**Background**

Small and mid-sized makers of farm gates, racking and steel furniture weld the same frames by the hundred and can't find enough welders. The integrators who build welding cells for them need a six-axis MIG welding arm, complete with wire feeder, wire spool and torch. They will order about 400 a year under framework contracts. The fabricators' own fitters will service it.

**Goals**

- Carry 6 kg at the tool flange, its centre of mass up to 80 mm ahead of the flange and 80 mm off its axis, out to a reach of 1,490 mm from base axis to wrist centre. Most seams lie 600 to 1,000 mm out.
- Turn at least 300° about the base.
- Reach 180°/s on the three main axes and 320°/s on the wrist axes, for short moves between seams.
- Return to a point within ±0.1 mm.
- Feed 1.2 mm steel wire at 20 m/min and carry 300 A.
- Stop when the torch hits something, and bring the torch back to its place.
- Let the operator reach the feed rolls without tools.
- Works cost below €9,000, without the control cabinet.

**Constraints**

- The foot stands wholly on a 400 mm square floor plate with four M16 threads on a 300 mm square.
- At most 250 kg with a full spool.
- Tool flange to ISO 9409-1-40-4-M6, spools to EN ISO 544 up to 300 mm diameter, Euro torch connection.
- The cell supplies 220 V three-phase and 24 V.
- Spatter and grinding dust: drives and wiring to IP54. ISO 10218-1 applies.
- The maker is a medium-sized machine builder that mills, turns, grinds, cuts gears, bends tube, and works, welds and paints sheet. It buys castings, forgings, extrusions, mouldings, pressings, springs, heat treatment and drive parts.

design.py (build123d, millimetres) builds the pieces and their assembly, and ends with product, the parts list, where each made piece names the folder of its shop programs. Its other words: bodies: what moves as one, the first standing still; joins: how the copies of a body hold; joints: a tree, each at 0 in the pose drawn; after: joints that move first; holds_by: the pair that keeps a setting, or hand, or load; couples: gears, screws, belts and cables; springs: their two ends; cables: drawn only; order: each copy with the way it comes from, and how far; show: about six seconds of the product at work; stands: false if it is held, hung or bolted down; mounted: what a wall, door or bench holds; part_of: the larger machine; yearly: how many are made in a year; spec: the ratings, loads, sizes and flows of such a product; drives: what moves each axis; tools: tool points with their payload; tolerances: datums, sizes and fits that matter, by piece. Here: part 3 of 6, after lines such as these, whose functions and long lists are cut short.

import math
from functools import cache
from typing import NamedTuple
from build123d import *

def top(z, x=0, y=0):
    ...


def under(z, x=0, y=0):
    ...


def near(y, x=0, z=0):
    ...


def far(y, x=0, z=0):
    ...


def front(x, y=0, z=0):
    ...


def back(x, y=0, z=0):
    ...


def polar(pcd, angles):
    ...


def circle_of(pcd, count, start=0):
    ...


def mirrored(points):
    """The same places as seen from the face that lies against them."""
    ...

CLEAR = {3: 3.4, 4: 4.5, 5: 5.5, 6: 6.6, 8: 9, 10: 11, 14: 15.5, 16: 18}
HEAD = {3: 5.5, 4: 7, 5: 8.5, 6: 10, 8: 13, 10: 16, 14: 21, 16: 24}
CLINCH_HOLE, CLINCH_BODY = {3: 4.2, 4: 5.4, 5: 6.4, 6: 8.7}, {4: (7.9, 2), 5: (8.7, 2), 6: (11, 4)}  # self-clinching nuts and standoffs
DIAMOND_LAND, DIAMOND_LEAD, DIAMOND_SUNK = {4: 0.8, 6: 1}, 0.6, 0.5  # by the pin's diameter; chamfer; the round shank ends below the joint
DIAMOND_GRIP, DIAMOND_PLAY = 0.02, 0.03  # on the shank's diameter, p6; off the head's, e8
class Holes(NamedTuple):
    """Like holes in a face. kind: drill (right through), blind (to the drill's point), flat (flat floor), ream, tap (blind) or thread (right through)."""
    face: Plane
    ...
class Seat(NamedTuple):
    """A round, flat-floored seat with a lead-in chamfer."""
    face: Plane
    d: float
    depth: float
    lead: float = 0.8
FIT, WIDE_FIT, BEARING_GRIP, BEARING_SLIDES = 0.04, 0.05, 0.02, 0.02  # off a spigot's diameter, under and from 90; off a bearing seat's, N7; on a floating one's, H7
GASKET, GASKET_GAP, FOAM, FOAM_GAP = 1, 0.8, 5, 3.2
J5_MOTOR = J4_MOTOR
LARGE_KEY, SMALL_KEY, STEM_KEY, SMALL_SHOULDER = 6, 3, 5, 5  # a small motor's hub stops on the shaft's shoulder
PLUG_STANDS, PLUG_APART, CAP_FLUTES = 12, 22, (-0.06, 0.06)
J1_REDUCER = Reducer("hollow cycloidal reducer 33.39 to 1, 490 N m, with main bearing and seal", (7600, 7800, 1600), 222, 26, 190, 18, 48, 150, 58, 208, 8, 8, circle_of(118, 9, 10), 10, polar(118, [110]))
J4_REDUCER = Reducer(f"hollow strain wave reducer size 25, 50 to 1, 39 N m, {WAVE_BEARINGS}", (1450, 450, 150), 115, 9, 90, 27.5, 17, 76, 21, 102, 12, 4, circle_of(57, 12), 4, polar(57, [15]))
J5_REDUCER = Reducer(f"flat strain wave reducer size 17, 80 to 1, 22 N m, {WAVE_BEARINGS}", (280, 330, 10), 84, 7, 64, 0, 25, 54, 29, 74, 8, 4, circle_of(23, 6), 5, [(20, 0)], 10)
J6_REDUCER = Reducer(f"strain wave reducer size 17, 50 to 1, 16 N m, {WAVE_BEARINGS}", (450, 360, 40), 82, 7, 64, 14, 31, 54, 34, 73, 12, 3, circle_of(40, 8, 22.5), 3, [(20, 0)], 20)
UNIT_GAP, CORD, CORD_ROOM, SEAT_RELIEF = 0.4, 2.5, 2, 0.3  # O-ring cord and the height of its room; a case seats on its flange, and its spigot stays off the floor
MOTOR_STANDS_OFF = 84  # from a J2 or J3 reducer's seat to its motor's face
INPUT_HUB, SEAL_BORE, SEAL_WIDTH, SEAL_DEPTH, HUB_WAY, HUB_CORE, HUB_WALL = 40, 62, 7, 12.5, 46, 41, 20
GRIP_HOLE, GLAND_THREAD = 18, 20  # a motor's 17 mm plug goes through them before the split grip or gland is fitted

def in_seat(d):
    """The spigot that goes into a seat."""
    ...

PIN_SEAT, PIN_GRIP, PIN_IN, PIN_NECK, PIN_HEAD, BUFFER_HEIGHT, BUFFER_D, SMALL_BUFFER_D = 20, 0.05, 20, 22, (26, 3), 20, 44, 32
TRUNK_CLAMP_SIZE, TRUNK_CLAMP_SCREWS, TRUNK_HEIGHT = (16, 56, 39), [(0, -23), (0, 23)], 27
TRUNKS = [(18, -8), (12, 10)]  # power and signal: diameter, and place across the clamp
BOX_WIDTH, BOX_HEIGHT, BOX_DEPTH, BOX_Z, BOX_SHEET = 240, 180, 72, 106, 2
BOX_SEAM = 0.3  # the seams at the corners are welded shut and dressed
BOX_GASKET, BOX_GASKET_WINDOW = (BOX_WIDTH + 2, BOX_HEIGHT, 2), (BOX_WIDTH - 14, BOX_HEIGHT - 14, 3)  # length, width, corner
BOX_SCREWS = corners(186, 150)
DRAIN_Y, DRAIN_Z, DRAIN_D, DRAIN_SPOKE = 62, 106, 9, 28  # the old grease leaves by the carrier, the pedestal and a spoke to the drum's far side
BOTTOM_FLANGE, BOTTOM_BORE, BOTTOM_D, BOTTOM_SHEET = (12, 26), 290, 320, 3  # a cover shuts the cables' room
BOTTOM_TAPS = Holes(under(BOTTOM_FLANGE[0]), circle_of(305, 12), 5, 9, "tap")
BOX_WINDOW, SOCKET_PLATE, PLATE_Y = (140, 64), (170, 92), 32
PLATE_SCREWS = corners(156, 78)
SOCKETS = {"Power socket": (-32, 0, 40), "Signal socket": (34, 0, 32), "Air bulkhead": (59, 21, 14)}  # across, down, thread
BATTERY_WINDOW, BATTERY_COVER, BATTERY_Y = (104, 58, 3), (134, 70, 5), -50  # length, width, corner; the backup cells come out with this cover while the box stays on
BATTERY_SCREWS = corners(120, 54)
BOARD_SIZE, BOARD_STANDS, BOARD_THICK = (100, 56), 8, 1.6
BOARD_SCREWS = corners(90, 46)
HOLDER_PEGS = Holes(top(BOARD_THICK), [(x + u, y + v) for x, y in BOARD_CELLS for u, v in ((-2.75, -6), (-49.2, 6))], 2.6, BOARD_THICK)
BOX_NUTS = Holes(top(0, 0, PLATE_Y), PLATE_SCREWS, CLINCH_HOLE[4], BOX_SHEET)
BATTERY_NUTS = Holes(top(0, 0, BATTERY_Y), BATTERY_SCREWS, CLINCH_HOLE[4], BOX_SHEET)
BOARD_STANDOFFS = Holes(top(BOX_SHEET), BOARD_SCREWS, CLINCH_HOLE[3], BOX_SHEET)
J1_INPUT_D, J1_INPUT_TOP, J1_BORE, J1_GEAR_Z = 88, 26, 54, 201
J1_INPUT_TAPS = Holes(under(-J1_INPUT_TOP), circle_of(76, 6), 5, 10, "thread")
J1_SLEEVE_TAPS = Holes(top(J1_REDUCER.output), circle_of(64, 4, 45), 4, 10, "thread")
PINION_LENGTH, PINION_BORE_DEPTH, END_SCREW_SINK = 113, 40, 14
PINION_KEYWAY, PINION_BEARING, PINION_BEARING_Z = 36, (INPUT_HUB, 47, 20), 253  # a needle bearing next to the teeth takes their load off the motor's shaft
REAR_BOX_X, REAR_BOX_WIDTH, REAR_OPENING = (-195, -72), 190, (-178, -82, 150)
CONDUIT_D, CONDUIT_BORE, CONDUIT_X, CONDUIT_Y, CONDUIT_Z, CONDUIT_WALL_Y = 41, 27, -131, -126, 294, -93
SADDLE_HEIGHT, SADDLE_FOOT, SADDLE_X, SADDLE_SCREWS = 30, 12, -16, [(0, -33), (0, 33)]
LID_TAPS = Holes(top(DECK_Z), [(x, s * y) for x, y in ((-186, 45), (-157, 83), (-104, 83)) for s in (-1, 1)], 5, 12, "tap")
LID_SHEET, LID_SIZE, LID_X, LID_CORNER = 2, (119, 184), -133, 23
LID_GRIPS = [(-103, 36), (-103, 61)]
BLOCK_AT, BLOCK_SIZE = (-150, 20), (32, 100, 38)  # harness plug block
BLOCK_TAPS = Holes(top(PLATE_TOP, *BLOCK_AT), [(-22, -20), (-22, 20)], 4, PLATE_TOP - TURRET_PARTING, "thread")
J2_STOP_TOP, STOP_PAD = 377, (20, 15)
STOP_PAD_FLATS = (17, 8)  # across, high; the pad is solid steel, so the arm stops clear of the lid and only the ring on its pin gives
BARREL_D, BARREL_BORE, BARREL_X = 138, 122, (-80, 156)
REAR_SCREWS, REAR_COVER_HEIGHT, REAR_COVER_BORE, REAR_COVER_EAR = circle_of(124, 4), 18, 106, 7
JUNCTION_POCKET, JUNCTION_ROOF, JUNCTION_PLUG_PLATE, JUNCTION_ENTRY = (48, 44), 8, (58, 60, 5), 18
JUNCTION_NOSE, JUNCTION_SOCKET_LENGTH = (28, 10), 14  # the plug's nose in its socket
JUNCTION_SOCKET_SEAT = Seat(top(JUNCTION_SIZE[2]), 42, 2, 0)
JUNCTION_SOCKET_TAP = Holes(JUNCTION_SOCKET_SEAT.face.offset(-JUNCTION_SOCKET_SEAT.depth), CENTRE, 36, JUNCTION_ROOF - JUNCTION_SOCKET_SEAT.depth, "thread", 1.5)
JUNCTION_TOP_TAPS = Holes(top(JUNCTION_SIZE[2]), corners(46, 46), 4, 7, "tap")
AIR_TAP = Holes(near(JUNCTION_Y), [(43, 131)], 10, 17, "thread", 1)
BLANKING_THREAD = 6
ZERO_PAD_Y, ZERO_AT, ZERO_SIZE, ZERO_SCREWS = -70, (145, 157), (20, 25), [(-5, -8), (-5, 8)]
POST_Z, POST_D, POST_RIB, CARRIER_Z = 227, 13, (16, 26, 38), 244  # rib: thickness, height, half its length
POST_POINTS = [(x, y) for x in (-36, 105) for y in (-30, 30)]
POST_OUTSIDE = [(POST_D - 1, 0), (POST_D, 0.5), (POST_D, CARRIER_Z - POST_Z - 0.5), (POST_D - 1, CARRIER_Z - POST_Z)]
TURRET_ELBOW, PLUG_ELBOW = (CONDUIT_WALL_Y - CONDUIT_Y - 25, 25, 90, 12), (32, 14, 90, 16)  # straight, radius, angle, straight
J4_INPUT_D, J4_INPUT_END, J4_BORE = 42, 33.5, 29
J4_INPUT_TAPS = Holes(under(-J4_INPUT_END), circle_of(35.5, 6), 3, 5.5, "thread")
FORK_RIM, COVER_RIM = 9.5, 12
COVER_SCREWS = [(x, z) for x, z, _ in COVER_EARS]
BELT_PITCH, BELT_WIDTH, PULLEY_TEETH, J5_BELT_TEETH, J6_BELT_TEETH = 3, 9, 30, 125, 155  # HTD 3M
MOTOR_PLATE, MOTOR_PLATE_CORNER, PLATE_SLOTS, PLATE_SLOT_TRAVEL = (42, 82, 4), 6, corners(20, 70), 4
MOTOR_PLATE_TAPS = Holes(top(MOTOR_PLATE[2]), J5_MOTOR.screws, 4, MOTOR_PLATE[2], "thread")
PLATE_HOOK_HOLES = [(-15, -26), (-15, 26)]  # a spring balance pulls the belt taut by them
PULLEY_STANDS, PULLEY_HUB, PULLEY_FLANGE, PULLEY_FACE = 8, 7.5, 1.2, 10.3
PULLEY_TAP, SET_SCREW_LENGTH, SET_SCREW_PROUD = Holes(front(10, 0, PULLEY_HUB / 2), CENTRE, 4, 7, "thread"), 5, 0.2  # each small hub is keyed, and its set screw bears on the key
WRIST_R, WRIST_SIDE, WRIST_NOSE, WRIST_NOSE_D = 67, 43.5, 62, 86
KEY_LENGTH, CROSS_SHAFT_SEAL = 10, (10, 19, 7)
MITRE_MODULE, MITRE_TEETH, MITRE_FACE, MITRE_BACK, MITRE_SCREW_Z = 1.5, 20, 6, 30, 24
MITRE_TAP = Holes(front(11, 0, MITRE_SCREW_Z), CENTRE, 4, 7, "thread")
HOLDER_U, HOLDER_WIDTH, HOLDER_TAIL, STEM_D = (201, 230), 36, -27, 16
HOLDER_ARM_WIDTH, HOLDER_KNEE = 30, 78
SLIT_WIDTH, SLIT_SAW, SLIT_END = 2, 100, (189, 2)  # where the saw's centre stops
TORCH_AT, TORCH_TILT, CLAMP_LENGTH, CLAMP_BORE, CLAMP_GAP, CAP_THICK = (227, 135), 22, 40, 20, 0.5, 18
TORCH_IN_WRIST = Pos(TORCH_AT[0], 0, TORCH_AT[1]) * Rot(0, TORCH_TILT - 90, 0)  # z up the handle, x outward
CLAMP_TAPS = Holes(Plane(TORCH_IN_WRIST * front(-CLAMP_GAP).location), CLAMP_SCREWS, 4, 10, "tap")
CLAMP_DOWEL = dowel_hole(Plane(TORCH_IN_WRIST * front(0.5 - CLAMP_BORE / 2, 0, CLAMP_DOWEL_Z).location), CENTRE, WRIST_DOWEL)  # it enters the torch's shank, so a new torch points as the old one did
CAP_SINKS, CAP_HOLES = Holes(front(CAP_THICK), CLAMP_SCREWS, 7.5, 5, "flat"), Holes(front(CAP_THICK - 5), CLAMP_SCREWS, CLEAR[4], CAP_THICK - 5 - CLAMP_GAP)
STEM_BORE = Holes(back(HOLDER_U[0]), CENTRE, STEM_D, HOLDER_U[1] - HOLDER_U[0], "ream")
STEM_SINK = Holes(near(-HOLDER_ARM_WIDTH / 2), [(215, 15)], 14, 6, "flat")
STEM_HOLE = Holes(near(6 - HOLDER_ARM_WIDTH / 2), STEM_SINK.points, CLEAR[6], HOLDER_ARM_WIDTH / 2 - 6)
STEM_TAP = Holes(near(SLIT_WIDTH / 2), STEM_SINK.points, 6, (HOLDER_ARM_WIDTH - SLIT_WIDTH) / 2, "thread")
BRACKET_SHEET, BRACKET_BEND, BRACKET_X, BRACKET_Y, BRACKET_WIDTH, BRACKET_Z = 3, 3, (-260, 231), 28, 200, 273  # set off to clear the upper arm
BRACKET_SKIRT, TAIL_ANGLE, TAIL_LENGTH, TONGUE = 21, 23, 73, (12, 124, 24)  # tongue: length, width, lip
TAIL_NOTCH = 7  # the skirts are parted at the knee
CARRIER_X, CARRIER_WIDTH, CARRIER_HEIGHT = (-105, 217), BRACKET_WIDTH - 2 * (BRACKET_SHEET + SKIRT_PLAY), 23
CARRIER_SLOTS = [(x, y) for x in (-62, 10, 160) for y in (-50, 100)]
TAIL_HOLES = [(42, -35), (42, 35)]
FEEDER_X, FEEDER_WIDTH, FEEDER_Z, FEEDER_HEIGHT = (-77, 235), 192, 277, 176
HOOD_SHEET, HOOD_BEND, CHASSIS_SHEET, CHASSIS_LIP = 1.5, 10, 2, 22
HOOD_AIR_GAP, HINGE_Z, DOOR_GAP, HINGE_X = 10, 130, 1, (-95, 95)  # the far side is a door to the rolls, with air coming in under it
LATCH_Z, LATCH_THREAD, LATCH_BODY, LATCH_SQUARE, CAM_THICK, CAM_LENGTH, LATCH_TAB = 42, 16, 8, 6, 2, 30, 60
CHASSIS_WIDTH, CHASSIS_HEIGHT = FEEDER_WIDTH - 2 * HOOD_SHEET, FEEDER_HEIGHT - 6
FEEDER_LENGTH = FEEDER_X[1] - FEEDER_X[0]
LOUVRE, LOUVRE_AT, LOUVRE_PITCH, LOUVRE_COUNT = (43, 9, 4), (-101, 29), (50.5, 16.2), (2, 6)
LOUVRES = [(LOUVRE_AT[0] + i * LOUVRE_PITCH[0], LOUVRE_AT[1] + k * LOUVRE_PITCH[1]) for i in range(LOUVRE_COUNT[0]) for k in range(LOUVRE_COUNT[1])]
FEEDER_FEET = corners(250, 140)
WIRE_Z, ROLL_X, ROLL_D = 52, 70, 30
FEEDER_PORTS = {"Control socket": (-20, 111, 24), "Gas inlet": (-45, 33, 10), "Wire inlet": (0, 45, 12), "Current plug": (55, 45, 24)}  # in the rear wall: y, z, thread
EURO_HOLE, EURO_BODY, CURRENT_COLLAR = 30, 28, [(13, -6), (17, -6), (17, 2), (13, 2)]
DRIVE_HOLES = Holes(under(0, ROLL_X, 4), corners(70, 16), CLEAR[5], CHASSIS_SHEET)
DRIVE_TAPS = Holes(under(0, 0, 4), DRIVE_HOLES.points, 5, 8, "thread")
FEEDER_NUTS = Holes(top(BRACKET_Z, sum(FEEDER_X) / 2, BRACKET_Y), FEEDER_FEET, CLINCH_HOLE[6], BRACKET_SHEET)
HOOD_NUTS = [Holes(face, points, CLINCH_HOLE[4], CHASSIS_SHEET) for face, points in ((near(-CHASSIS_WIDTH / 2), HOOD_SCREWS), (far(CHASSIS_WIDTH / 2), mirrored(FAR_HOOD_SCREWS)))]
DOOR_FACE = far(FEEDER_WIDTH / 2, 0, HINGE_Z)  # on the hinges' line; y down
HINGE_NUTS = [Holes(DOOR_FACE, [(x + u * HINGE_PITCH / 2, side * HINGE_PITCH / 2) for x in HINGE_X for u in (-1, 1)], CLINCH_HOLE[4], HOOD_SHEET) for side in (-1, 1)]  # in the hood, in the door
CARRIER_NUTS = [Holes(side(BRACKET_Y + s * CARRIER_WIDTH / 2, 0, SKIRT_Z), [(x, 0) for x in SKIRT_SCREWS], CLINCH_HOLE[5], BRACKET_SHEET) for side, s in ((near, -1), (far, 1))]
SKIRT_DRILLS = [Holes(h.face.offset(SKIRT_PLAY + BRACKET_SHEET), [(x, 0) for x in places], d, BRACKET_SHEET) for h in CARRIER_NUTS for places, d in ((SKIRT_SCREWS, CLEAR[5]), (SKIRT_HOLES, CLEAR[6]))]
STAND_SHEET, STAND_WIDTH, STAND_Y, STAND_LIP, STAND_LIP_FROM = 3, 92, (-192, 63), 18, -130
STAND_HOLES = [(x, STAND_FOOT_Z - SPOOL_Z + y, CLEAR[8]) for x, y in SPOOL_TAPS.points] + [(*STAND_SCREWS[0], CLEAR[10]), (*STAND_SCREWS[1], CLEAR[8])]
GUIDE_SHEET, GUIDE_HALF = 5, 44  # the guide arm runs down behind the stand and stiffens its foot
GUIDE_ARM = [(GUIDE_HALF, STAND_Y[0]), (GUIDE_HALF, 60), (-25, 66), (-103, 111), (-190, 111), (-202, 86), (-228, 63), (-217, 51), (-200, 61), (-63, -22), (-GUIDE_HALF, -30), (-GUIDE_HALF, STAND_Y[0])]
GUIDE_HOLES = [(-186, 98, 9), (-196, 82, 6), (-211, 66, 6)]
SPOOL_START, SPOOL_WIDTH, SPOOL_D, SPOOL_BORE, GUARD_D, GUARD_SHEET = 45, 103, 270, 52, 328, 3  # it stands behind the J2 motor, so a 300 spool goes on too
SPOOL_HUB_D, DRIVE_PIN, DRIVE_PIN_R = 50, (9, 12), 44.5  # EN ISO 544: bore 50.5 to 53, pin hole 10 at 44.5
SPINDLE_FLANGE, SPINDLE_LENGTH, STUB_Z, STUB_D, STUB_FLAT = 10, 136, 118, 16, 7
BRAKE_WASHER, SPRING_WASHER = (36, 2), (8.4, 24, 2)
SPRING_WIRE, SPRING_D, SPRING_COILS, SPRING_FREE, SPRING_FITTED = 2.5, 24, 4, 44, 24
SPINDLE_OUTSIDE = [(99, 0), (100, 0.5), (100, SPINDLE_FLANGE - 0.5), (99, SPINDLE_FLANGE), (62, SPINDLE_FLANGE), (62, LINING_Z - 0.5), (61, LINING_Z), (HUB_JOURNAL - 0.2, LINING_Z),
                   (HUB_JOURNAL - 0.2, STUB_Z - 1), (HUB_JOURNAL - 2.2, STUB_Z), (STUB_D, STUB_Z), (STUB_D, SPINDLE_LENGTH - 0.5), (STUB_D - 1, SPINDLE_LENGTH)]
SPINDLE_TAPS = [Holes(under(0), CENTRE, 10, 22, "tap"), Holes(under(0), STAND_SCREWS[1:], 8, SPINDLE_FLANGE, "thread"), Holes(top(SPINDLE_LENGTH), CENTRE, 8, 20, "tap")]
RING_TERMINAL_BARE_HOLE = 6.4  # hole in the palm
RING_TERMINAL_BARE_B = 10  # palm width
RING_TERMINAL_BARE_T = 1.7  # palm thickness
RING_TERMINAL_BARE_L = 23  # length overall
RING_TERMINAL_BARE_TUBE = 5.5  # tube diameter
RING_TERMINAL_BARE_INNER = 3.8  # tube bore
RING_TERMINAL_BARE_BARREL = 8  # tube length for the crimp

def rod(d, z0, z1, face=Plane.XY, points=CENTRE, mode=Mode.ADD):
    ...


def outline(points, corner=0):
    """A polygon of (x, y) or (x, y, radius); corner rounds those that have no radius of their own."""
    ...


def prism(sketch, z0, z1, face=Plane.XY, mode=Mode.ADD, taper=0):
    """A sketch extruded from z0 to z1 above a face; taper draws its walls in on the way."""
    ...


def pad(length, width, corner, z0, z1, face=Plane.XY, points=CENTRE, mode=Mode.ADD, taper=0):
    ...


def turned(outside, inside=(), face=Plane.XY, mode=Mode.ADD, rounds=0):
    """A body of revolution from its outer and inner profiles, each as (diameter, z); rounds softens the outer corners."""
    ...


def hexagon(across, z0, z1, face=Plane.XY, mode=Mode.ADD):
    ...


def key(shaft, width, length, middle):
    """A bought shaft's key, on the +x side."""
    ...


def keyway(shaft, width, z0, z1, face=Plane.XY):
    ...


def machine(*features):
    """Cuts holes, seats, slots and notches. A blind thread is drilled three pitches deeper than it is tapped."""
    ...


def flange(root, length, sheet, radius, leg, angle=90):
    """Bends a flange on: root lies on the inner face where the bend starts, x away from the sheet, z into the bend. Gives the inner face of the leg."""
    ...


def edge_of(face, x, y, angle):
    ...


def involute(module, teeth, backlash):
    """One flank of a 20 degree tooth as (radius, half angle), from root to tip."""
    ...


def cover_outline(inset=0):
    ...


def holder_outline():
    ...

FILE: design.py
def make_torch_holder():
    with BuildPart() as holder:
        prism(holder_outline(), -HOLDER_WIDTH / 2, HOLDER_WIDTH / 2, near(0))
        for side in (-1, 1):
            pad(2 * HOLDER_U[1], HOLDER_WIDTH, 0, HOLDER_TAIL, HOLDER_KNEE, points=[(HOLDER_U[0], side * (HOLDER_ARM_WIDTH + HOLDER_WIDTH) / 2)], mode=Mode.SUBTRACT)
        rod(CLAMP_BORE, -CLAMP_LENGTH, CLAMP_LENGTH, Plane(TORCH_IN_WRIST), mode=Mode.SUBTRACT)
        with BuildSketch(near(0, SLIT_END[0], SLIT_END[1] - SLIT_SAW / 2)):
            SlotCenterToCenter(SLIT_SAW, SLIT_SAW, rotation=90)
        extrude(amount=SLIT_WIDTH / 2, both=True, mode=Mode.SUBTRACT)
        machine(STEM_BORE, STEM_SINK, STEM_HOLE, STEM_TAP, CLAMP_TAPS, CLAMP_DOWEL)
        keyway(STEM_D, STEM_KEY, *HOLDER_U, front(0))
    return holder.part


def make_torch_cap():
    with BuildPart() as cap:
        pad(CAP_THICK - CLAMP_GAP, HOLDER_WIDTH, 0, -CLAMP_LENGTH / 2, CLAMP_LENGTH / 2, points=[((CAP_THICK + CLAMP_GAP) / 2, 0)])
        rod(CLAMP_BORE, -CLAMP_LENGTH, CLAMP_LENGTH, mode=Mode.SUBTRACT)
        machine(CAP_SINKS, CAP_HOLES)
    return cap.part


def make_post():
    with BuildPart() as post:
        turned(POST_OUTSIDE, [(CLEAR[6], 0), (CLEAR[6], CARRIER_Z - POST_Z)])
    return post.part


def make_spool_spindle():
    with BuildPart() as spindle:
        turned(SPINDLE_OUTSIDE)
        pad(STUB_D, STUB_D, 0, STUB_Z, SPINDLE_LENGTH, points=[(STUB_FLAT + STUB_D / 2, 0)], mode=Mode.SUBTRACT)
        machine(*SPINDLE_TAPS)
    return spindle.part


def make_brake_spring():
    with BuildPart() as spring:
        turned([(SPRING_D, z) for z in (0, SPRING_FITTED)], [(SPRING_D - 2 * SPRING_WIRE, z) for z in (0, SPRING_FITTED)])
    return spring.part


# ================================================================ sheet metal and gaskets
def tray_size(outside, sheet, radius):
    """The flat between two bends."""
    return outside - 2 * (sheet + radius)


def make_connector_box():
    t = BOX_SHEET
    width, height, leg = tray_size(BOX_WIDTH, t, t), tray_size(BOX_HEIGHT, t, t), BOX_DEPTH - FOAM_GAP - 2 * t
    with BuildPart() as box:
        pad(width + 0.02, height + 0.02, 0, -t, 0)
        for angle, reach, length in ((0, width, height), (180, width, height), (90, height, width), (270, height, width)):
            wall = flange(edge_of(under(-t), *polar(reach, [angle])[0], angle), length - 2, t, t, leg)
            pad(leg - t, length + 2 * (t - BOX_SEAM), 0, -t, 0, wall, [((leg + t) / 2, 0)])
        pad(*BOX_WINDOW, 6, -t, 0, points=[(0, PLATE_Y)], mode=Mode.SUBTRACT)
        pad(*BATTERY_WINDOW, -t, 0, points=[(0, BATTERY_Y)], mode=Mode.SUBTRACT)
        machine(Holes(top(0), BOX_SCREWS, CLEAR[6], t), BOX_NUTS, BATTERY_NUTS)
    return box.part


def socket_plate_outline(gasket=False):
    with BuildSketch() as plate:
        RectangleRounded(*SOCKET_PLATE, 5)
        with Locations(*PLATE_SCREWS):
            Circle(CLEAR[4] / 2, mode=Mode.SUBTRACT)
        if gasket:
            RectangleRounded(*BOX_WINDOW, 6, mode=Mode.SUBTRACT)
        else:
            for x, y, thread in SOCKETS.values():
                with Locations((x, y)):
                    Circle(thread / 2 + 0.25, mode=Mode.SUBTRACT)
    return plate.sketch


def flat(sketch, thickness):
    with BuildPart() as sheet:
        prism(sketch, 0, thickness)
    return sheet.part


def make_socket_plate():
    return flat(socket_plate_outline(), BOX_SHEET)


def make_plate_gasket():
    return flat(socket_plate_outline(gasket=True), GASKET)

def make_battery_cover():
    with BuildPart() as cover:
        pad(*BATTERY_COVER, 0, BOX_SHEET)
        machine(Holes(top(BOX_SHEET), BATTERY_SCREWS, CLEAR[4], BOX_SHEET), BOARD_STANDOFFS)
    return cover.part


def make_battery_gasket():
    with BuildPart() as gasket:
        pad(*BATTERY_COVER, 0, GASKET)
        pad(*BATTERY_WINDOW, 0, GASKET, mode=Mode.SUBTRACT)
        machine(Holes(top(GASKET), BATTERY_SCREWS, CLEAR[4], GASKET))
    return gasket.part


def make_box_gasket():
    with BuildPart() as gasket:
        pad(*BOX_GASKET, 0, FOAM)
        pad(*BOX_GASKET_WINDOW, 0, FOAM, mode=Mode.SUBTRACT)
    return gasket.part


def bottom_outline(gasket=False):
    with BuildSketch() as cover:
        Circle(BOTTOM_D / 2)
        with Locations(*BOTTOM_TAPS.points):
            Circle(CLEAR[5] / 2, mode=Mode.SUBTRACT)
        if gasket:
            Circle(BOTTOM_BORE / 2, mode=Mode.SUBTRACT)
    return cover.sketch


def make_bottom_cover():
    return flat(bottom_outline(), BOTTOM_SHEET)


def make_bottom_gasket():
    return flat(bottom_outline(gasket=True), GASKET)


def lid_outline(gasket=False):
    with BuildSketch() as lid:
        with Locations((LID_X, 0)):
            RectangleRounded(*LID_SIZE, LID_CORNER)
        with Locations(*LID_TAPS.points):
            Circle(CLEAR[5] / 2, mode=Mode.SUBTRACT)
        if gasket:
            with Locations((sum(REAR_OPENING[:2]) / 2, 0)):
                RectangleRounded(REAR_OPENING[1] - REAR_OPENING[0], REAR_OPENING[2], 12, mode=Mode.SUBTRACT)
        else:
            with Locations(*LID_GRIPS):
                Circle(GRIP_HOLE / 2, mode=Mode.SUBTRACT)
    return lid.sketch


def make_turret_lid():
    return flat(lid_outline(), LID_SHEET)


def make_lid_gasket():
    return flat(lid_outline(gasket=True), GASKET)


def wrist_gasket_outline():
    with BuildSketch() as gasket:
        add(cover_outline())
        add(cover_outline(FORK_RIM), mode=Mode.SUBTRACT)
        with Locations(*COVER_SCREWS):
            Circle(CLEAR[4] / 2, mode=Mode.SUBTRACT)
    return gasket.sketch


def make_wrist_gasket():
    return flat(wrist_gasket_outline(), GASKET)


def rear_gasket_outline():
    with BuildSketch() as gasket:
        Circle(BARREL_D / 2)
        Circle(REAR_COVER_BORE / 2 + 2, mode=Mode.SUBTRACT)
        with Locations(*REAR_SCREWS):
            Circle(CLEAR[5] / 2, mode=Mode.SUBTRACT)
    return gasket.sketch


def make_rear_gasket():
    return flat(rear_gasket_outline(), GASKET)


def motor_plate_outline():
    (x, y), c = (MOTOR_PLATE[0] / 2, MOTOR_PLATE[1] / 2), MOTOR_PLATE_CORNER
    with BuildSketch() as plate:
        RectangleRounded(2 * x, 2 * y, c)
        Circle(J5_MOTOR.pilot / 2 + 0.1, mode=Mode.SUBTRACT)
        with Locations(*PLATE_SLOTS):
            SlotCenterToCenter(PLATE_SLOT_TRAVEL, CLEAR[4], mode=Mode.SUBTRACT)
        with Locations(*PLATE_HOOK_HOLES):
            Circle(2, mode=Mode.SUBTRACT)
    return plate.sketch


def make_motor_plate():
    with BuildPart() as plate:
        prism(motor_plate_outline(), 0, MOTOR_PLATE[2])
        machine(MOTOR_PLATE_TAPS)
    return plate.part


def zero_plate_outline():
    with BuildSketch() as plate:
        RectangleRounded(*ZERO_SIZE, 2)
        with Locations(*ZERO_SCREWS):
            Circle(CLEAR[3] / 2, mode=Mode.SUBTRACT)
    return plate.sketch


def make_zero_plate():
    return flat(zero_plate_outline(), BOX_SHEET)


def make_feeder_carrier():
    t, length, width = BRACKET_SHEET, CARRIER_X[1] - CARRIER_X[0], tray_size(CARRIER_WIDTH, BRACKET_SHEET, BRACKET_BEND)
    floor = top(CARRIER_Z + t, sum(CARRIER_X) / 2, BRACKET_Y)
    with BuildPart() as carrier:
        pad(length, width, 0, -t, 0, floor)
        for s in (-1, 1):
            flange(edge_of(floor, 0, s * width / 2, s * 90), length, t, BRACKET_BEND, CARRIER_HEIGHT - t - BRACKET_BEND)
        with BuildSketch(top(CARRIER_Z)):
            with Locations(*CARRIER_SLOTS):
                SlotOverall(50, 9)
        extrude(amount=t, mode=Mode.SUBTRACT)
        machine(Holes(top(CARRIER_Z + t), POST_POINTS, CLEAR[6], t), *CARRIER_NUTS)
    return carrier.part


def make_feeder_bracket():
    t, r = BRACKET_SHEET, BRACKET_BEND
    length, width, leg = BRACKET_X[1] - BRACKET_X[0], tray_size(BRACKET_WIDTH, t, r), BRACKET_SKIRT - t - r
    deck = under(BRACKET_Z - t, sum(BRACKET_X) / 2, BRACKET_Y)
    with BuildPart() as bracket:
        pad(length, width, 0, -t, 0, deck)
        tail = flange(edge_of(deck, -length / 2, 0, 180), width, t, r, TAIL_LENGTH, TAIL_ANGLE)
        for s in (-1, 1):
            flange(edge_of(deck, TAIL_NOTCH / 2, s * width / 2, s * 90), length - TAIL_NOTCH, t, r, leg)
            flange(edge_of(tail, (TAIL_LENGTH + TAIL_NOTCH) / 2, s * width / 2, s * 90), TAIL_LENGTH - TAIL_NOTCH, t, r, leg)
        tongue = edge_of(tail, TAIL_LENGTH + TONGUE[0], (width - TONGUE[1]) / 2 - t, 0)
        pad(*TONGUE[:2], 0, -t, 0, tongue, [(-TONGUE[0] / 2, 0)])
        flange(tongue, TONGUE[1], t, r, TONGUE[2])
        machine(Holes(tail, TAIL_HOLES, CLEAR[8], t), FEEDER_NUTS, *SKIRT_DRILLS)
    return bracket.part


def make_feeder_chassis():
    t = CHASSIS_SHEET
    length, width, wall = tray_size(FEEDER_LENGTH, t, t), tray_size(CHASSIS_WIDTH, t, t), CHASSIS_HEIGHT - 2 * t
    with BuildPart() as chassis:
        pad(length, width, 0, 0, t)
        for angle in (0, 180):
            end = flange(edge_of(top(t), *polar(length, [angle])[0], angle), width, t, t, wall)
            for s in (-1, 1):
                flange(edge_of(end, wall / 2 - 1, s * width / 2, s * 90), wall - 10, t, t, CHASSIS_LIP - 2 * t)
        flange(edge_of(top(t), 0, width / 2, 90), LATCH_TAB, t, t, CHASSIS_LIP - 2 * t)
        for y, z, thread in FEEDER_PORTS.values():
            rod(thread + 0.5, 0, t, front(-FEEDER_LENGTH / 2, y, z), mode=Mode.SUBTRACT)
        rod(EURO_HOLE + 0.5, -t, 0, front(FEEDER_LENGTH / 2, 0, WIRE_Z), mode=Mode.SUBTRACT)
        machine(Holes(top(t), FEEDER_FEET, CLEAR[6], t), DRIVE_HOLES, *HOOD_NUTS)
    return chassis.part


def louvre(face, drop):
    """A louvre's hood on a face, or with drop the hollow under it; it is cut along its lower edge."""
    length, width, height = LOUVRE
    with BuildPart() as hood:
        with BuildSketch(face.offset(-drop)):
            Rectangle(length, width)
        with BuildSketch(face.offset(height - drop)):
            with Locations((0, 0.01 - width / 2)):
                Rectangle(length - 2 * height, 0.02)
        loft(ruled=True)
    return hood.part


def make_feeder_hood():
    t, width = HOOD_SHEET, tray_size(FEEDER_WIDTH, HOOD_SHEET, HOOD_BEND)
    with BuildPart() as hood:
        pad(FEEDER_LENGTH, width, 0, FEEDER_HEIGHT - t, FEEDER_HEIGHT)
        for s, gap in ((-1, HINGE_Z + DOOR_GAP), (1, 0)):
            flange(edge_of(under(FEEDER_HEIGHT - t), 0, s * width / 2, s * 90), FEEDER_LENGTH, t, HOOD_BEND, FEEDER_HEIGHT - t - HOOD_BEND - gap)
        add([louvre(near(-FEEDER_WIDTH / 2, x, z), 0) for x, z in LOUVRES])
        add([louvre(near(-FEEDER_WIDTH / 2, x, z), t) for x, z in LOUVRES], mode=Mode.SUBTRACT)
        machine(*[Holes(h.face.offset(t), h.points, CLEAR[4], t) for h in HOOD_NUTS], HINGE_NUTS[0])
    return hood.part


def make_feeder_door():
    height = HINGE_Z - DOOR_GAP - HOOD_AIR_GAP
    with BuildPart() as door:
        pad(FEEDER_LENGTH, height, 3, -HOOD_SHEET, 0, DOOR_FACE, [(0, DOOR_GAP + height / 2)])
        machine(HINGE_NUTS[1], Holes(DOOR_FACE, [(0, HINGE_Z - LATCH_Z)], LATCH_THREAD + 0.3, HOOD_SHEET))
    return door.part


def make_spool_stand():
    t, width = STAND_SHEET, tray_size(STAND_WIDTH, STAND_SHEET, STAND_SHEET)
    with BuildPart() as stand:
        pad(width, STAND_Y[1] - STAND_Y[0], 0, -t, 0, points=[(0, sum(STAND_Y) / 2)])
        for angle in (0, 180):
            flange(edge_of(Plane.XY, polar(width, [angle])[0][0], (STAND_LIP_FROM + STAND_Y[1]) / 2, angle), STAND_Y[1] - STAND_LIP_FROM, t, t, STAND_LIP - 2 * t)
        for x, y, d in STAND_HOLES:
            rod(d, -t, 0, points=[(x, y)], mode=Mode.SUBTRACT)
    return stand.part


def guide_arm_outline():
    with BuildSketch() as arm:
        add(outline(GUIDE_ARM, 2))
        for x, y, d in GUIDE_HOLES + STAND_HOLES:
            with Locations((x, y)):
                Circle(d / 2, mode=Mode.SUBTRACT)
    return arm.sketch


def make_guide_arm():
    return flat(guide_arm_outline(), GUIDE_SHEET)


def spool_guard_outline():
    with BuildSketch() as guard:
        Circle(GUARD_D / 2)
        Circle(SPOOL_HUB_D / 2 + 0.15, mode=Mode.SUBTRACT)
    return guard.sketch


def make_spool_guard():
    return flat(spool_guard_outline(), GUARD_SHEET)


def make_brake_washer():
    play = 0.2
    with BuildSketch() as hole:
        Circle(STUB_D / 2 + play)
        with Locations((STUB_FLAT + play + STUB_D / 2, 0)):
            Rectangle(STUB_D, STUB_D, mode=Mode.SUBTRACT)
    with BuildPart() as washer:
        rod(BRAKE_WASHER[0], 0, BRAKE_WASHER[1])
        prism(hole.sketch, 0, BRAKE_WASHER[1], mode=Mode.SUBTRACT)
    return washer.part


def make_battery_board():
    with BuildPart() as board:
        pad(*BOARD_SIZE, 0, 0, BOARD_THICK)
        machine(Holes(top(BOARD_THICK), BOARD_SCREWS, 3.2, BOARD_THICK), HOLDER_PEGS)
    return board.part


# ================================================================ bought: fasteners, bearings, seals
SOCKET_KEY = {3: 2.5, 4: 3, 5: 4, 6: 5, 8: 6, 10: 8, 14: 12, 16: 14}
BUTTON = {3: (5.7, 1.65), 4: (7.6, 2.2), 5: (9.5, 2.75), 6: (10.5, 3.3)}


def countersink(d):
    """The cone of an ISO 10642 head."""
    return [(d, -0.62 * d), (2.24 * d, 0)]


@cache
def make_screw(standard, d, length):
    if standard == "ISO4762":
        head, key_size = [(d, 0), (HEAD[d], 0), (HEAD[d], 0.9 * d), (HEAD[d] - 0.18 * d, d)], SOCKET_KEY[d]
    elif standard == "ISO7380":
        across, high = BUTTON[d]
        head, key_size = [(d, 0), (across, 0), (across, 0.15 * high), (0.9 * across, 0.4 * high), (0.42 * across, high)], 0.8 * SOCKET_KEY[d]
    else:
        head, key_size = countersink(d), 0.8 * SOCKET_KEY[d]
    with BuildPart() as screw:
        turned([(d - 1, -length), (d, 0.5 - length), *head])
        hexagon(key_size, head[0][1] + 0.45 * (head[-1][1] - head[0][1]), head[-1][1], mode=Mode.SUBTRACT)
    return screw.part


@cache
def make_set_screw(d, length):
    with BuildPart() as screw:
        turned([(d - 0.9, -length), (d, 0.5 - length), (d, 0)])
        hexagon(d / 2, -2, 0, mode=Mode.SUBTRACT)
    return screw.part


@cache
def make_ring(bore, d, width):
    """A washer, spacer or plain ring."""
    with BuildPart() as ring:
        turned([(d, 0), (d, width)], [(bore, 0), (bore, width)])
    return ring.part


@cache
def make_dowel(d, length):
    with BuildPart() as pin:
        turned([(0.8 * d, 0), (d, 0.1 * d), (d, length - 0.1 * d), (0.8 * d, length)])
    return pin.part


@cache
def make_diamond_pin(d, length):
    """The round shank is pressed into the link. The head bears on two lands, at the ends of x, and is relieved along y"""
    shank, head, tip = d + DIAMOND_GRIP, d - DIAMOND_PLAY, d - 2 * DIAMOND_LEAD
    step, land = length / 2 - DIAMOND_SUNK, DIAMOND_LAND[d]
    with BuildPart() as pin:
        turned([(tip, 0), (shank, DIAMOND_LEAD), (shank, step), (head, step), (head, length - DIAMOND_LEAD), (tip, length)])
        for s in (1, -1):
            prism(outline([(-head / 2, s * land / 2), (0, s * d / 3), (head / 2, s * land / 2), (head / 2, s * d), (-head / 2, s * d)]), step, length, mode=Mode.SUBTRACT)
    return pin.part


@cache
def make_shaft_key():
    with BuildPart() as parallel_key:
        with BuildSketch():
            SlotOverall(KEY_LENGTH, SMALL_KEY)
        extrude(amount=SMALL_KEY)
    return parallel_key.part


def make_needle_cup():
    bore, d, width = PINION_BEARING
    with BuildPart() as cup:
        turned([(d - 1.6, 0), (d, 0.8), (d, width - 0.8), (d - 1.6, width)], [(bore + 1, 0), (bore + 1, 1), (d - 2, 1), (d - 2, width - 1), (bore + 1, width - 1), (bore + 1, width)])
    return cup.part


def make_needles():
    bore, d, width = PINION_BEARING
    with BuildPart() as needles:
        turned([(d - 2.1, 1.1), (d - 2.1, width - 1.1)], [(bore, 1.1), (bore, width - 1.1)])
    return needles.part


def bearing_rings(bore, d, width):
    split_at, track = bore + 0.32 * (d - bore), 0.12 * (d - bore)
    parting = lambda gap: [(split_at + gap, 0), (split_at + gap, 0.3 * width + gap), (split_at + gap - track, 0.3 * width + gap),
                           (split_at + gap - track, 0.7 * width - gap), (split_at + gap, 0.7 * width - gap), (split_at + gap, width)]
    with BuildPart() as inner:
        turned(parting(0), [(bore, 0), (bore, width)])
    with BuildPart() as outer:
        turned([(d, 0), (d, width)], parting(0.05))
    return inner.part, outer.part


@cache
def make_o_ring(bore, cord):
    with BuildPart() as ring:
        Torus((bore + cord) / 2, cord / 2)
    return ring.part


@cache
def make_lip_seal(shaft, d, width):
    """The air side lies on z = 0."""
    r, h = shaft / 2, (d - shaft) / 2
    case = [(0.93, 0), (1, 0.1), (1, 0.9), (0.93, 1), (0.8, 1), (0.78, 0.28)]
    lip = [(0.3, 0.28), (0.3, 0.95), (0.23, 0.95), (0, 0.72), (0.2, 0.28), (0.22, 0)]
    with BuildPart() as seal:
        with BuildSketch(Plane.XZ):
            add(outline([(r + a * h, b * width) for a, b in case] + [(r + a * width, b * width) for a, b in lip]))
        revolve(axis=Axis.Z)
    return seal.part


@cache
def make_plug(d, collar):
    with BuildPart() as plug:
        turned([(d - 1, -8), (d, -7.5), (d, 0), (collar, 0), (collar, 2.5), (collar - 1, 3)])
        hexagon(d / 2, -3, 3, mode=Mode.SUBTRACT)
    return plug.part


@cache
def make_taper_plug():
    with BuildPart() as plug:
        turned([(9, -8), (10, -7.5), (10, 0)])
        hexagon(5, -4, 0, mode=Mode.SUBTRACT)
    return plug.part


def make_drain_plug():
    with BuildPart() as plug:
        turned([(9, -8), (10, -7.5), (10, 0), (14, 0), (14, 3)])
        hexagon(10, 3, 9)
    return plug.part


@cache
def make_standoff(d, across, length, stud):
    with BuildPart() as standoff:
        hexagon(across, 0, length)
        rod(d, -stud, 0)
        rod(d, length - min(2 * d, length - 2), length, mode=Mode.SUBTRACT)
    return standoff.part


@cache
def make_clinch_nut(d):
    body, high = CLINCH_BODY[d]
    with BuildPart() as nut:
        turned([(CLINCH_HOLE[d], -0.9), (CLINCH_HOLE[d], 0), (body, 0), (body, high)], [(d, -0.9), (d, high)])
    return nut.part


@cache
def make_hole_plug():
    with BuildPart() as plug:
        turned([(6.2, -6), (7.5, -4.5), (7.5, 0), (10, 0), (10, 0.5), (9, 1)])
    return plug.part


@cache
def make_nut(thread, across, height):
    with BuildPart() as nut:
        hexagon(across, 0, height)
        rod(thread, 0, height, mode=Mode.SUBTRACT)
    return nut.part


@cache
def make_cord_grip(lead):
    with BuildPart() as grip:
        barb = [(GRIP_HOLE - 2, -8), (GRIP_HOLE + 1.4, -5), (GRIP_HOLE + 1.4, -LID_SHEET - 0.5), (GRIP_HOLE + 0.4, -LID_SHEET)]
        turned([*barb, (GRIP_HOLE + 0.4, 0), (21, 0), (21, 2), (lead + 4, 5)], [(lead, -8), (lead, 5)])
    return grip.part


def make_gland(lead):
    with BuildPart() as gland:
        turned([(GLAND_THREAD, -10), (GLAND_THREAD, 7), (24, 7), (24, 21), (17, 27)])
        hexagon(24, 0, 5, edge_of(Plane.XY, 0, 0, 90))
        rod(lead, -10, 27, mode=Mode.SUBTRACT)
    return gland.part


def make_ring_terminal_bare_lug():
    end = RING_TERMINAL_BARE_L - RING_TERMINAL_BARE_B / 2
    with BuildPart() as lug:
        with BuildSketch():
            Circle(RING_TERMINAL_BARE_B / 2)
            with Locations((RING_TERMINAL_BARE_B / 4, 0)):
                Rectangle(RING_TERMINAL_BARE_B / 2 + 0.2, RING_TERMINAL_BARE_B)
            Circle(RING_TERMINAL_BARE_HOLE / 2, mode=Mode.SUBTRACT)
        extrude(amount=RING_TERMINAL_BARE_T)
        with BuildSketch(Plane.YZ.offset(RING_TERMINAL_BARE_B / 2)):  # the flat palm opens into the tube
            with Locations((0, RING_TERMINAL_BARE_T / 2)):
                RectangleRounded(RING_TERMINAL_BARE_B, RING_TERMINAL_BARE_T, 0.2 * RING_TERMINAL_BARE_T)
        with BuildSketch(Plane.YZ.offset(end - RING_TERMINAL_BARE_BARREL)):
            with Locations((0, RING_TERMINAL_BARE_TUBE / 2)):
                RectangleRounded(RING_TERMINAL_BARE_TUBE, RING_TERMINAL_BARE_TUBE, RING_TERMINAL_BARE_TUBE / 2 - 0.02)  # as good as round
        loft()
        with BuildSketch(Plane.YZ.offset(end - RING_TERMINAL_BARE_BARREL)):
            with Locations((0, RING_TERMINAL_BARE_TUBE / 2)):
                Circle(RING_TERMINAL_BARE_TUBE / 2)
        extrude(amount=RING_TERMINAL_BARE_BARREL)
        with BuildSketch(Plane.YZ.offset(end)):
            with Locations((0, RING_TERMINAL_BARE_TUBE / 2)):
                Circle(RING_TERMINAL_BARE_INNER / 2)
        extrude(amount=-RING_TERMINAL_BARE_BARREL, mode=Mode.SUBTRACT)
        with Locations((end - RING_TERMINAL_BARE_BARREL + 1.3, 0, RING_TERMINAL_BARE_TUBE)):
            Cylinder(0.8, RING_TERMINAL_BARE_TUBE, mode=Mode.SUBTRACT)  # to see that the wire is home
    return lug.part


@cache
def make_stop_buffer(d):
    under_head = BUFFER_HEIGHT - PIN_HEAD[1]
    with BuildPart() as buffer:
        turned([(d, 0), (d, BUFFER_HEIGHT - 1.5), (d - 3, BUFFER_HEIGHT)], [(PIN_NECK, 0), (PIN_NECK, under_head), (PIN_HEAD[0], under_head), (PIN_HEAD[0], BUFFER_HEIGHT)])
    return buffer.part


def make_stop_pad():
    (d, height), (across, high) = STOP_PAD, STOP_PAD_FLATS
    with BuildPart() as rest:
        turned([(5, -10), (6, -9.5), (6, 0), (d, 0), (d, height - 1), (d - 2, height)])
        pad(d, d, 0, height - high, height, points=[(0, s * (across + d) / 2) for s in (-1, 1)], mode=Mode.SUBTRACT)
    return rest.part


# ================================================================ bought: motors and reducers; a motor's face lies on z = 0, its shaft points up
def motor_section(m, size):
    """A square with channels at its corners for the screws' heads and their driver."""
    with BuildSketch() as section:
        RectangleRounded(size, size, 0.1 * size)
        with Locations(*circle_of(m.pcd + m.screw, 4, 45)):
            Circle(HEAD[m.screw] / 2 + 0.7 * m.screw, mode=Mode.SUBTRACT)
    return max(section.faces(), key=lambda f: f.area)


def flute(size, z0, z1, places):
    for angle in range(0, 360, 90):
        pad(3, 4, 0, z0, z1, edge_of(Plane.XY, 0, 0, angle), [(size / 2, size * k) for k in places], Mode.SUBTRACT)


@cache
def make_motor_stator(m):
    with BuildPart() as case:
        pad(m.size, m.size, 0.08 * m.size, -m.flange, 0)
        prism(motor_section(m, m.size), -m.body, -m.flange)
        if m.size > 60:
            flute(m.size, 8 - m.body, -m.flange - 2, (-0.22, -0.15, 0.15, 0.22))
        turned([(in_seat(m.pilot), 0), (in_seat(m.pilot), m.pilot_height - 0.5), (m.pilot - 1, m.pilot_height)])
        rod(0.52 * m.size + 2 * UNIT_GAP, 4 - m.body, -m.flange - 2, mode=Mode.SUBTRACT)
        rod(m.shaft + (0.1 if m.size > 60 else 2.1), -m.body, m.pilot_height, mode=Mode.SUBTRACT)
        machine(Holes(top(0), m.screws, CLEAR[m.screw], m.flange))
    return case.part


@cache
def make_motor_rotor(m):
    end, drum = -m.body - 0.75 * m.rear_length, (4 + UNIT_GAP - m.body, -m.flange - 2 - UNIT_GAP)
    with BuildPart() as rotor:
        turned([(m.shaft, end), (m.shaft, drum[0]), (0.52 * m.size, drum[0]), (0.52 * m.size, drum[1]), (m.shaft, drum[1]), (m.shaft, m.shaft_length - 0.5), (m.shaft - 1, m.shaft_length)])
        if m.size > 60:
            key(m.shaft, LARGE_KEY, 28, m.shaft_length - 19)
            rod(6, m.shaft_length - 16, m.shaft_length, mode=Mode.SUBTRACT)
        else:
            rod(m.shaft + 2, drum[1], SMALL_SHOULDER)
            key(m.shaft, SMALL_KEY, 14, m.shaft_length - 9)
    return rotor.part


@cache
def make_motor_brake(m):
    with BuildPart() as brake:
        prism(motor_section(m, m.rear), -m.body - m.rear_length / 2, -m.body)
        rod(m.shaft + 0.1, -m.body - m.rear_length, 0, mode=Mode.SUBTRACT)
        if m.size > 60:
            flute(m.rear, -m.body - m.rear_length / 2, -m.body - 2, CAP_FLUTES)
    return brake.part


def motor_plugs(m):
    """Where the power and brake lead, and the encoder lead, leave a motor."""
    if m.size > 60:
        return [back(-m.rear / 2 - PLUG_STANDS, y, -m.body - m.rear_length / 2) for y in (PLUG_APART, -PLUG_APART)]
    return [back(-8, m.size / 2 + 4, z) for z in (-m.body - 0.2 * m.rear_length, -m.body - 0.8 * m.rear_length)]


@cache
def make_motor_encoder(m):
    """The encoder under its cap, with the motor's two keyed plugs."""
    end = -m.body - m.rear_length
    with BuildPart() as encoder:
        prism(motor_section(m, m.rear), end, end + m.rear_length / 2)
        rod(m.shaft + 0.1, end + 0.2 * m.rear_length, 0, mode=Mode.SUBTRACT)
        if m.size > 60:
            flute(m.rear, end + 4, end + m.rear_length / 2, CAP_FLUTES)
            for plug in motor_plugs(m):
                pad(26, 26, 4, -PLUG_STANDS, -4, plug)
                rod(17, -4, 0, plug)
        else:
            pad(16, 8, 0, end + 3, -m.body - 3, points=[(0, m.size / 2 + 4)])
    return encoder.part


def make_reducer_case(r):
    body = in_seat(r.body)
    step = CORD_ROOM - SEAT_RELIEF - r.spigot
    rebate = [(r.body - 8, -r.spigot), (r.body - 8, step), (body, step)] if r.d > 120 else [(r.body - 1, -r.spigot), (body, 0.5 - r.spigot)]
    spigot = [*rebate, (body, 0)] if r.spigot else []
    bore = r.output_d + 2 * UNIT_GAP
    way = (35 if r is J4_REDUCER else 10) + 2 * UNIT_GAP
    inside = [(bore, -r.spigot), (bore, r.nose)] if r.d > 120 else [(way, -r.spigot), (way, 2), (bore, 2), (bore, r.nose)]
    with BuildPart() as case:
        turned([*spigot, (r.d, 0), (r.d, r.flange - 0.5), (r.d - 1, r.flange), (body, r.flange), (body, r.nose - 0.8), (r.body - 1.6, r.nose)], inside)
        machine(Holes(top(r.flange), r.screws, CLEAR[r.screw], r.flange))
        if r is J6_REDUCER:
            rod(3.4, r.nose, r.nose + 2, points=circle_of(58.6, 12))  # heads of the screws that hold its bearing
    return case.part


def make_reducer_output(r):
    if r is J1_REDUCER:
        start, inside = -r.spigot, [(J1_INPUT_D + 2 * UNIT_GAP, -r.spigot), (J1_INPUT_D + 2 * UNIT_GAP, 28), (J1_BORE, 28), (J1_BORE, r.output)]
    elif r.d > 120:
        start, inside = -r.spigot - 11, [(20 + 2 * UNIT_GAP, -r.spigot - 11), (20 + 2 * UNIT_GAP, 0), (0, 0), (0, r.output)]
    else:
        start, inside = 2 + UNIT_GAP, [(35 + 2 * UNIT_GAP, z) for z in (2 + UNIT_GAP, r.output)] if r is J4_REDUCER else []
    with BuildPart() as output:
        turned([(in_seat(r.output_d), start), (in_seat(r.output_d), r.output - 0.5), (r.output_d - 1, r.output)], inside)
        if r.centring:
            turned([(r.centring - FIT / 2, r.output), (r.centring - FIT / 2, r.output + 3.5), (r.centring - 1, r.output + 4)])
        machine(r.taps, r.dowel_seat)
        if r is J1_REDUCER:
            machine(J1_SLEEVE_TAPS, Holes(top(r.output), mirrored([(0, DRAIN_Y)]), DRAIN_D - 1, r.output + r.spigot))
    return output.part

def make_j1_input():
    with BuildPart() as hub:
        turned([(J1_INPUT_D - 1, -J1_INPUT_TOP), (J1_INPUT_D - FIT, 0.5 - J1_INPUT_TOP), (J1_INPUT_D - FIT, 28 - UNIT_GAP)], [(J1_BORE, -J1_INPUT_TOP), (J1_BORE, 28 - UNIT_GAP)])
        machine(J1_INPUT_TAPS)
    return hub.part


def make_input_gear(motor):
    start = 5 - MOTOR_STANDS_OFF
    with BuildPart() as gear:
        turned([(INPUT_HUB - 1, start), (INPUT_HUB, start + 0.5), (INPUT_HUB, start + 44), (20, start + 49), (20, -UNIT_GAP)])
        turned([(motor.shaft, start), (motor.shaft, start + PINION_BORE_DEPTH), (CLEAR[6], start + PINION_BORE_DEPTH), (CLEAR[6], -END_SCREW_SINK), (11, -END_SCREW_SINK), (11, 0)], mode=Mode.SUBTRACT)
        keyway(motor.shaft, LARGE_KEY, start, start + 38)
    return gear.part


def make_j4_input():
    with BuildPart() as shaft:
        turned([(J4_INPUT_D - FIT, -J4_INPUT_END), (J4_INPUT_D - FIT, -J4_REDUCER.spigot - UNIT_GAP), (35, -J4_REDUCER.spigot - UNIT_GAP), (35, J4_REDUCER.output + 1)], [(J4_BORE, -J4_INPUT_END), (J4_BORE, J4_REDUCER.output + 1)])
        machine(J4_INPUT_TAPS)
    return shaft.part


def make_j5_input():
    with BuildPart() as shaft:
        shoulder = J5_REDUCER.flange - PULLEY_STANDS
        turned([(7, -21), (8, -20.5), (8, shoulder), (10, shoulder), (10, 2)])
        key(8, SMALL_KEY, 14, shoulder - 8)
    return shaft.part


def make_j6_input():
    back_z = MITRE_BACK - WRIST_NOSE
    with BuildPart() as shaft:
        turned([(9, back_z - 16), (10, back_z - 15.5), (10, back_z), (14, back_z), (14, -J6_REDUCER.spigot - UNIT_GAP), (10, -J6_REDUCER.spigot - UNIT_GAP), (10, 2)])
        key(10, SMALL_KEY, KEY_LENGTH, back_z - 7)
    return shaft.part


# ================================================================ bought: belts, pulleys, mitre gears
@cache
def make_pulley(on_motor):
    """The motor's pulley has its flange at the hub and the driven one at the far end, so the belt slides on between the two."""
    tips, groove, length = 27.89, 1.28, PULLEY_HUB + PULLEY_FACE + 2 * PULLEY_FLANGE
    start, rim = (SMALL_SHOULDER - PULLEY_STANDS, PULLEY_HUB) if on_motor else (0, length - PULLEY_FLANGE)
    with BuildPart() as pulley:
        turned([(20, start), (20, PULLEY_HUB), (tips, PULLEY_HUB), (tips, length)])
        with BuildSketch(top(PULLEY_HUB)):
            with PolarLocations(tips / 2, PULLEY_TEETH):
                add(outline([(0.3, 1), (-groove, 0.92, 0.8), (-groove, -0.92, 0.8), (0.3, -1)]))
        extrude(amount=length - PULLEY_HUB, mode=Mode.SUBTRACT)
        rod(32, rim, rim + PULLEY_FLANGE)
        rod(8, start, length, mode=Mode.SUBTRACT)
        keyway(8, SMALL_KEY, start, length)
        machine(PULLEY_TAP)
    return pulley.part


def make_belt(teeth):
    """An endless belt round two like pulleys, one at the origin and one toward -x."""
    r, span = PULLEY_TEETH * BELT_PITCH / math.tau, (teeth - PULLEY_TEETH) * BELT_PITCH / 2

    def point(s, h):
        lap, s = divmod(s, span + math.pi * r)
        x, y = (-s, r + h) if s < span else (-span - (r + h) * math.sin((s - span) / r), (r + h) * math.cos((s - span) / r))
        return (-span - x, -y) if lap % 2 else (x, y)

    tooth = [(-1.0, -0.38), (-0.6, -1.3), (0.6, -1.3), (1.0, -0.38)]
    with BuildPart() as belt:
        with BuildSketch(top(-BELT_WIDTH / 2)):
            with Locations((-span / 2, 0)):
                SlotCenterToCenter(span, 2 * r + 1.6)
            add(outline([point((k + 0.5) * BELT_PITCH + u, h) for k in range(teeth) for u, h in tooth]), mode=Mode.SUBTRACT)
        extrude(amount=BELT_WIDTH)
    return belt.part


@cache
def make_mitre_gear():
    """The pitch cone's apex lies at the origin and the hub above it; a tooth is centred on +x."""
    cone, root = MITRE_MODULE * MITRE_TEETH / math.sqrt(2), 1.25 * MITRE_MODULE
    flank, small = involute(MITRE_MODULE, MITRE_TEETH * math.sqrt(2), 0.06 * MITRE_MODULE), 1 - MITRE_FACE / cone
    side = [(r * math.cos(a) - cone, r * math.sin(a)) for r, a in flank]
    section = [(-root - 0.6, side[0][1]), *side, *[(h, -w) for h, w in side[::-1]], (-root - 0.6, -side[0][1])]
    on_cone = lambda along, h: (2 * (along + h) / math.sqrt(2), (along - h) / math.sqrt(2))
    with BuildPart() as tooth:
        for f in (1, small):
            with BuildSketch(Plane(Vector(1, 0, 1).normalized() * cone * f, (1, 0, -1), (1, 0, 1))):
                add(outline([(h * f, w * f) for h, w in section]))
        loft(ruled=True)
    toe, heel = on_cone(cone * small, -root * small), on_cone(cone, -root)
    with BuildPart() as gear:
        turned([(toe[0] - 3, toe[1] + 1.5), toe, heel, (22, heel[1] + (heel[0] - 22) / 2), (22, MITRE_BACK - 1), (13, MITRE_BACK - 1), (13, MITRE_BACK)], [(10, toe[1] + 1.5), (10, MITRE_BACK)])
        with PolarLocations(0, MITRE_TEETH):
            add(tooth.part)
        keyway(10, SMALL_KEY, 0, MITRE_BACK)
        machine(MITRE_TAP)
    return gear.part


# ================================================================ bought: harness fittings
def bent_path(straight, radius, angle, after):
    """Up the z axis, then turning toward +x."""
    with BuildLine(Plane.XZ) as path:
        first = Line((0, 0), (0, straight))
        arc = JernArc((0, straight), (0, 1), radius, -angle)
        PolarLine(arc @ 1, after, 90 - angle)
    return path.wire()


def path_end(straight, radius, angle, after):
    return Pos(radius, 0, straight) * Rot(0, angle, 0) * Pos(-radius, 0, after)


def bent_tube(d, bore, path):
    with BuildSketch() as section:
        Circle(d / 2)
        Circle(bore / 2, mode=Mode.SUBTRACT)
    sweep(section.sketch, bent_path(*path))


def make_conduit_elbow():
    with BuildPart() as elbow:
        bent_tube(CONDUIT_D + 1, CONDUIT_BORE, TURRET_ELBOW)
        turned([(32, -8), (32, 0)], [(CONDUIT_BORE, -8), (CONDUIT_BORE, 0)])
    return elbow.part


def make_junction_plug():
    length, width, thick = JUNCTION_PLUG_PLATE
    nose, deep, end = *JUNCTION_NOSE, thick + JUNCTION_ENTRY
    with BuildPart() as plug:
        pad(length, width, 5, 0, thick)
        turned([(nose - 1.2, -deep), (nose - 0.2, 0.5 - deep), (nose - 0.2, 0), (CONDUIT_D + 5, 0), (CONDUIT_D + 5, end - 4), (CONDUIT_D + 1, end)])
        machine(Seat(top(end), CONDUIT_BORE, JUNCTION_ENTRY, 0), Holes(top(thick), JUNCTION_TOP_TAPS.points, CLEAR[4], thick))
    return plug.part


def make_junction_socket():
    thread_d, collar, sunk = JUNCTION_SOCKET_TAP.d, JUNCTION_SOCKET_SEAT.d - 0.2, JUNCTION_SOCKET_SEAT.depth
    with BuildPart() as socket:
        turned([(thread_d, -JUNCTION_SOCKET_LENGTH), (thread_d, -sunk), (collar, -sunk), (collar, 0)])
        machine(Seat(top(0), JUNCTION_NOSE[0], JUNCTION_NOSE[1] + 0.5), Holes(top(0), circle_of(36, 2), 3, sunk))
    return socket.part


@cache
def make_trunk_clamp():
    length, width, height = TRUNK_CLAMP_SIZE
    with BuildPart() as clamp:
        pad(length, width, 3, 0, height)
        for d, y in TRUNKS:
            rod(d, -length, length, front(0, y, TRUNK_HEIGHT), mode=Mode.SUBTRACT)
        machine(Holes(top(height), TRUNK_CLAMP_SCREWS, CLEAR[4], height))
    return clamp.part


@cache
def make_saddle():
    with BuildPart() as saddle:
        pad(20, 80, 5, 0, SADDLE_FOOT)
        pad(20, 30, 0, 0, SADDLE_HEIGHT - 10)
        rod(CONDUIT_D + 10, -10, 10, front(0, 0, SADDLE_HEIGHT))
        rod(CONDUIT_D + 1, -10, 10, front(0, 0, SADDLE_HEIGHT), mode=Mode.SUBTRACT)
        machine(Holes(top(SADDLE_FOOT), SADDLE_SCREWS, CLEAR[6], SADDLE_FOOT))
    return saddle.part


def make_plug_block():
    with BuildPart() as block:
        pad(*BLOCK_SIZE[:2], 3, 0, BLOCK_SIZE[2])
        pad(16, 52, 3, 0, 4, points=[(-19, 0)])
        machine(Holes(top(4), BLOCK_TAPS.points, CLEAR[4], 4))
    return block.part


@cache
def make_socket(thread, collar, proud, inside):
    """A panel socket: collar above z = 0, threaded body through the panel."""
    with BuildPart() as socket:
        turned([(thread, -inside), (thread, 0), (collar, 0), (collar, 3), (thread + 2, 3), (thread + 2, proud)])
        rod(thread - 5, proud - 12, proud, mode=Mode.SUBTRACT)
        rod(2, proud - 12, proud - 2, points=circle_of(thread / 2, 6))
    return socket.part


def make_angled_socket():
    end = Plane(path_end(*PLUG_ELBOW))
    with BuildPart() as socket:
        turned([(20, -9), (20, 0), (33, 0), (33, 9), (30, 9), (30, 13), (33, 13), (33, 24), (24, 28)], [(12, -9), (12, 28)])
        bent_tube(20, 12, PLUG_ELBOW)
        hexagon(28, -12, -2, end)
        rod(24, -2, 8, end)
        rod(16, 0, 8, end, mode=Mode.SUBTRACT)
    return socket.part


def make_blanking_cap():
    with BuildPart() as cap:
        turned([(20, -BLANKING_THREAD), (20, 0), (26, 0), (26, 8), (31, 8), (31, 19), (28, 21)])
    return cap.part


def make_air_elbow():
    with BuildPart() as elbow:
        rod(10, -AIR_TAP.depth, 0)
        hexagon(13, 0, 5)
        rod(13, 5, 21)
        turned([(13, 0), (13, 12), (9, 12), (9, 14), (12, 14), (12, 16)], face=front(0, 0, 14))
        rod(6, 2, 16, front(0, 0, 14), mode=Mode.SUBTRACT)
        rod(6, -AIR_TAP.depth, 16, mode=Mode.SUBTRACT)
    return elbow.part


def make_air_bulkhead():
    with BuildPart() as union:
        turned([(14, -18), (14, 5), (12, 5), (12, 8)])
        hexagon(17, 0, 4)
        rod(6, -18, 8, mode=Mode.SUBTRACT)
    return union.part


# ================================================================ bought: feeder, spool, sensor and torch
def make_wire_drive():
    """Roll plate with pressure arm and guides, worm gear and motor; origin on the drive roll's axis, on the chassis floor. The rolls face the door."""
    roll_z = WIRE_Z - CHASSIS_SHEET - ROLL_D / 2
    with BuildPart() as drive:
        pad(90, 46, 3, 0, DRIVE_TAPS.depth, points=[(0, -3)])
        pad(110, 10, 0, 4, 110, points=[(0, -14)])
        rod(58, 18, 56, near(0, 0, roll_z))
        rod(52, -150, -10, front(0, -48, roll_z + 42))
        rod(40, -172, -150, front(0, -48, roll_z + 42))
        rod(ROLL_D, -9, 6, far(0, 0, roll_z + ROLL_D + 1))
        pad(84, 12, 5, -9, 6, far(0, 8, roll_z + ROLL_D + 24))
        rod(16, roll_z + ROLL_D + 26, roll_z + 90, points=[(36, 2)])
        for x in (-45, 45):
            pad(20, 20, 2, -9, 8, far(0, x, roll_z + ROLL_D / 2))
        rod(2, -60, 60, front(0, 0, roll_z + ROLL_D / 2 + 0.3), mode=Mode.SUBTRACT)
        rod(10.1, 8, 50, near(0, 0, roll_z), mode=Mode.SUBTRACT)
        machine(DRIVE_TAPS)
    return drive.part


def make_feed_roll():
    with BuildPart() as roll:
        turned([(10, -49.6), (10, -8.6), (ROLL_D, -8.6), (ROLL_D, -0.6), (ROLL_D - 1.2, 0), (ROLL_D, 0.6), (ROLL_D, 6), (16, 6), (16, 12)])
    return roll.part
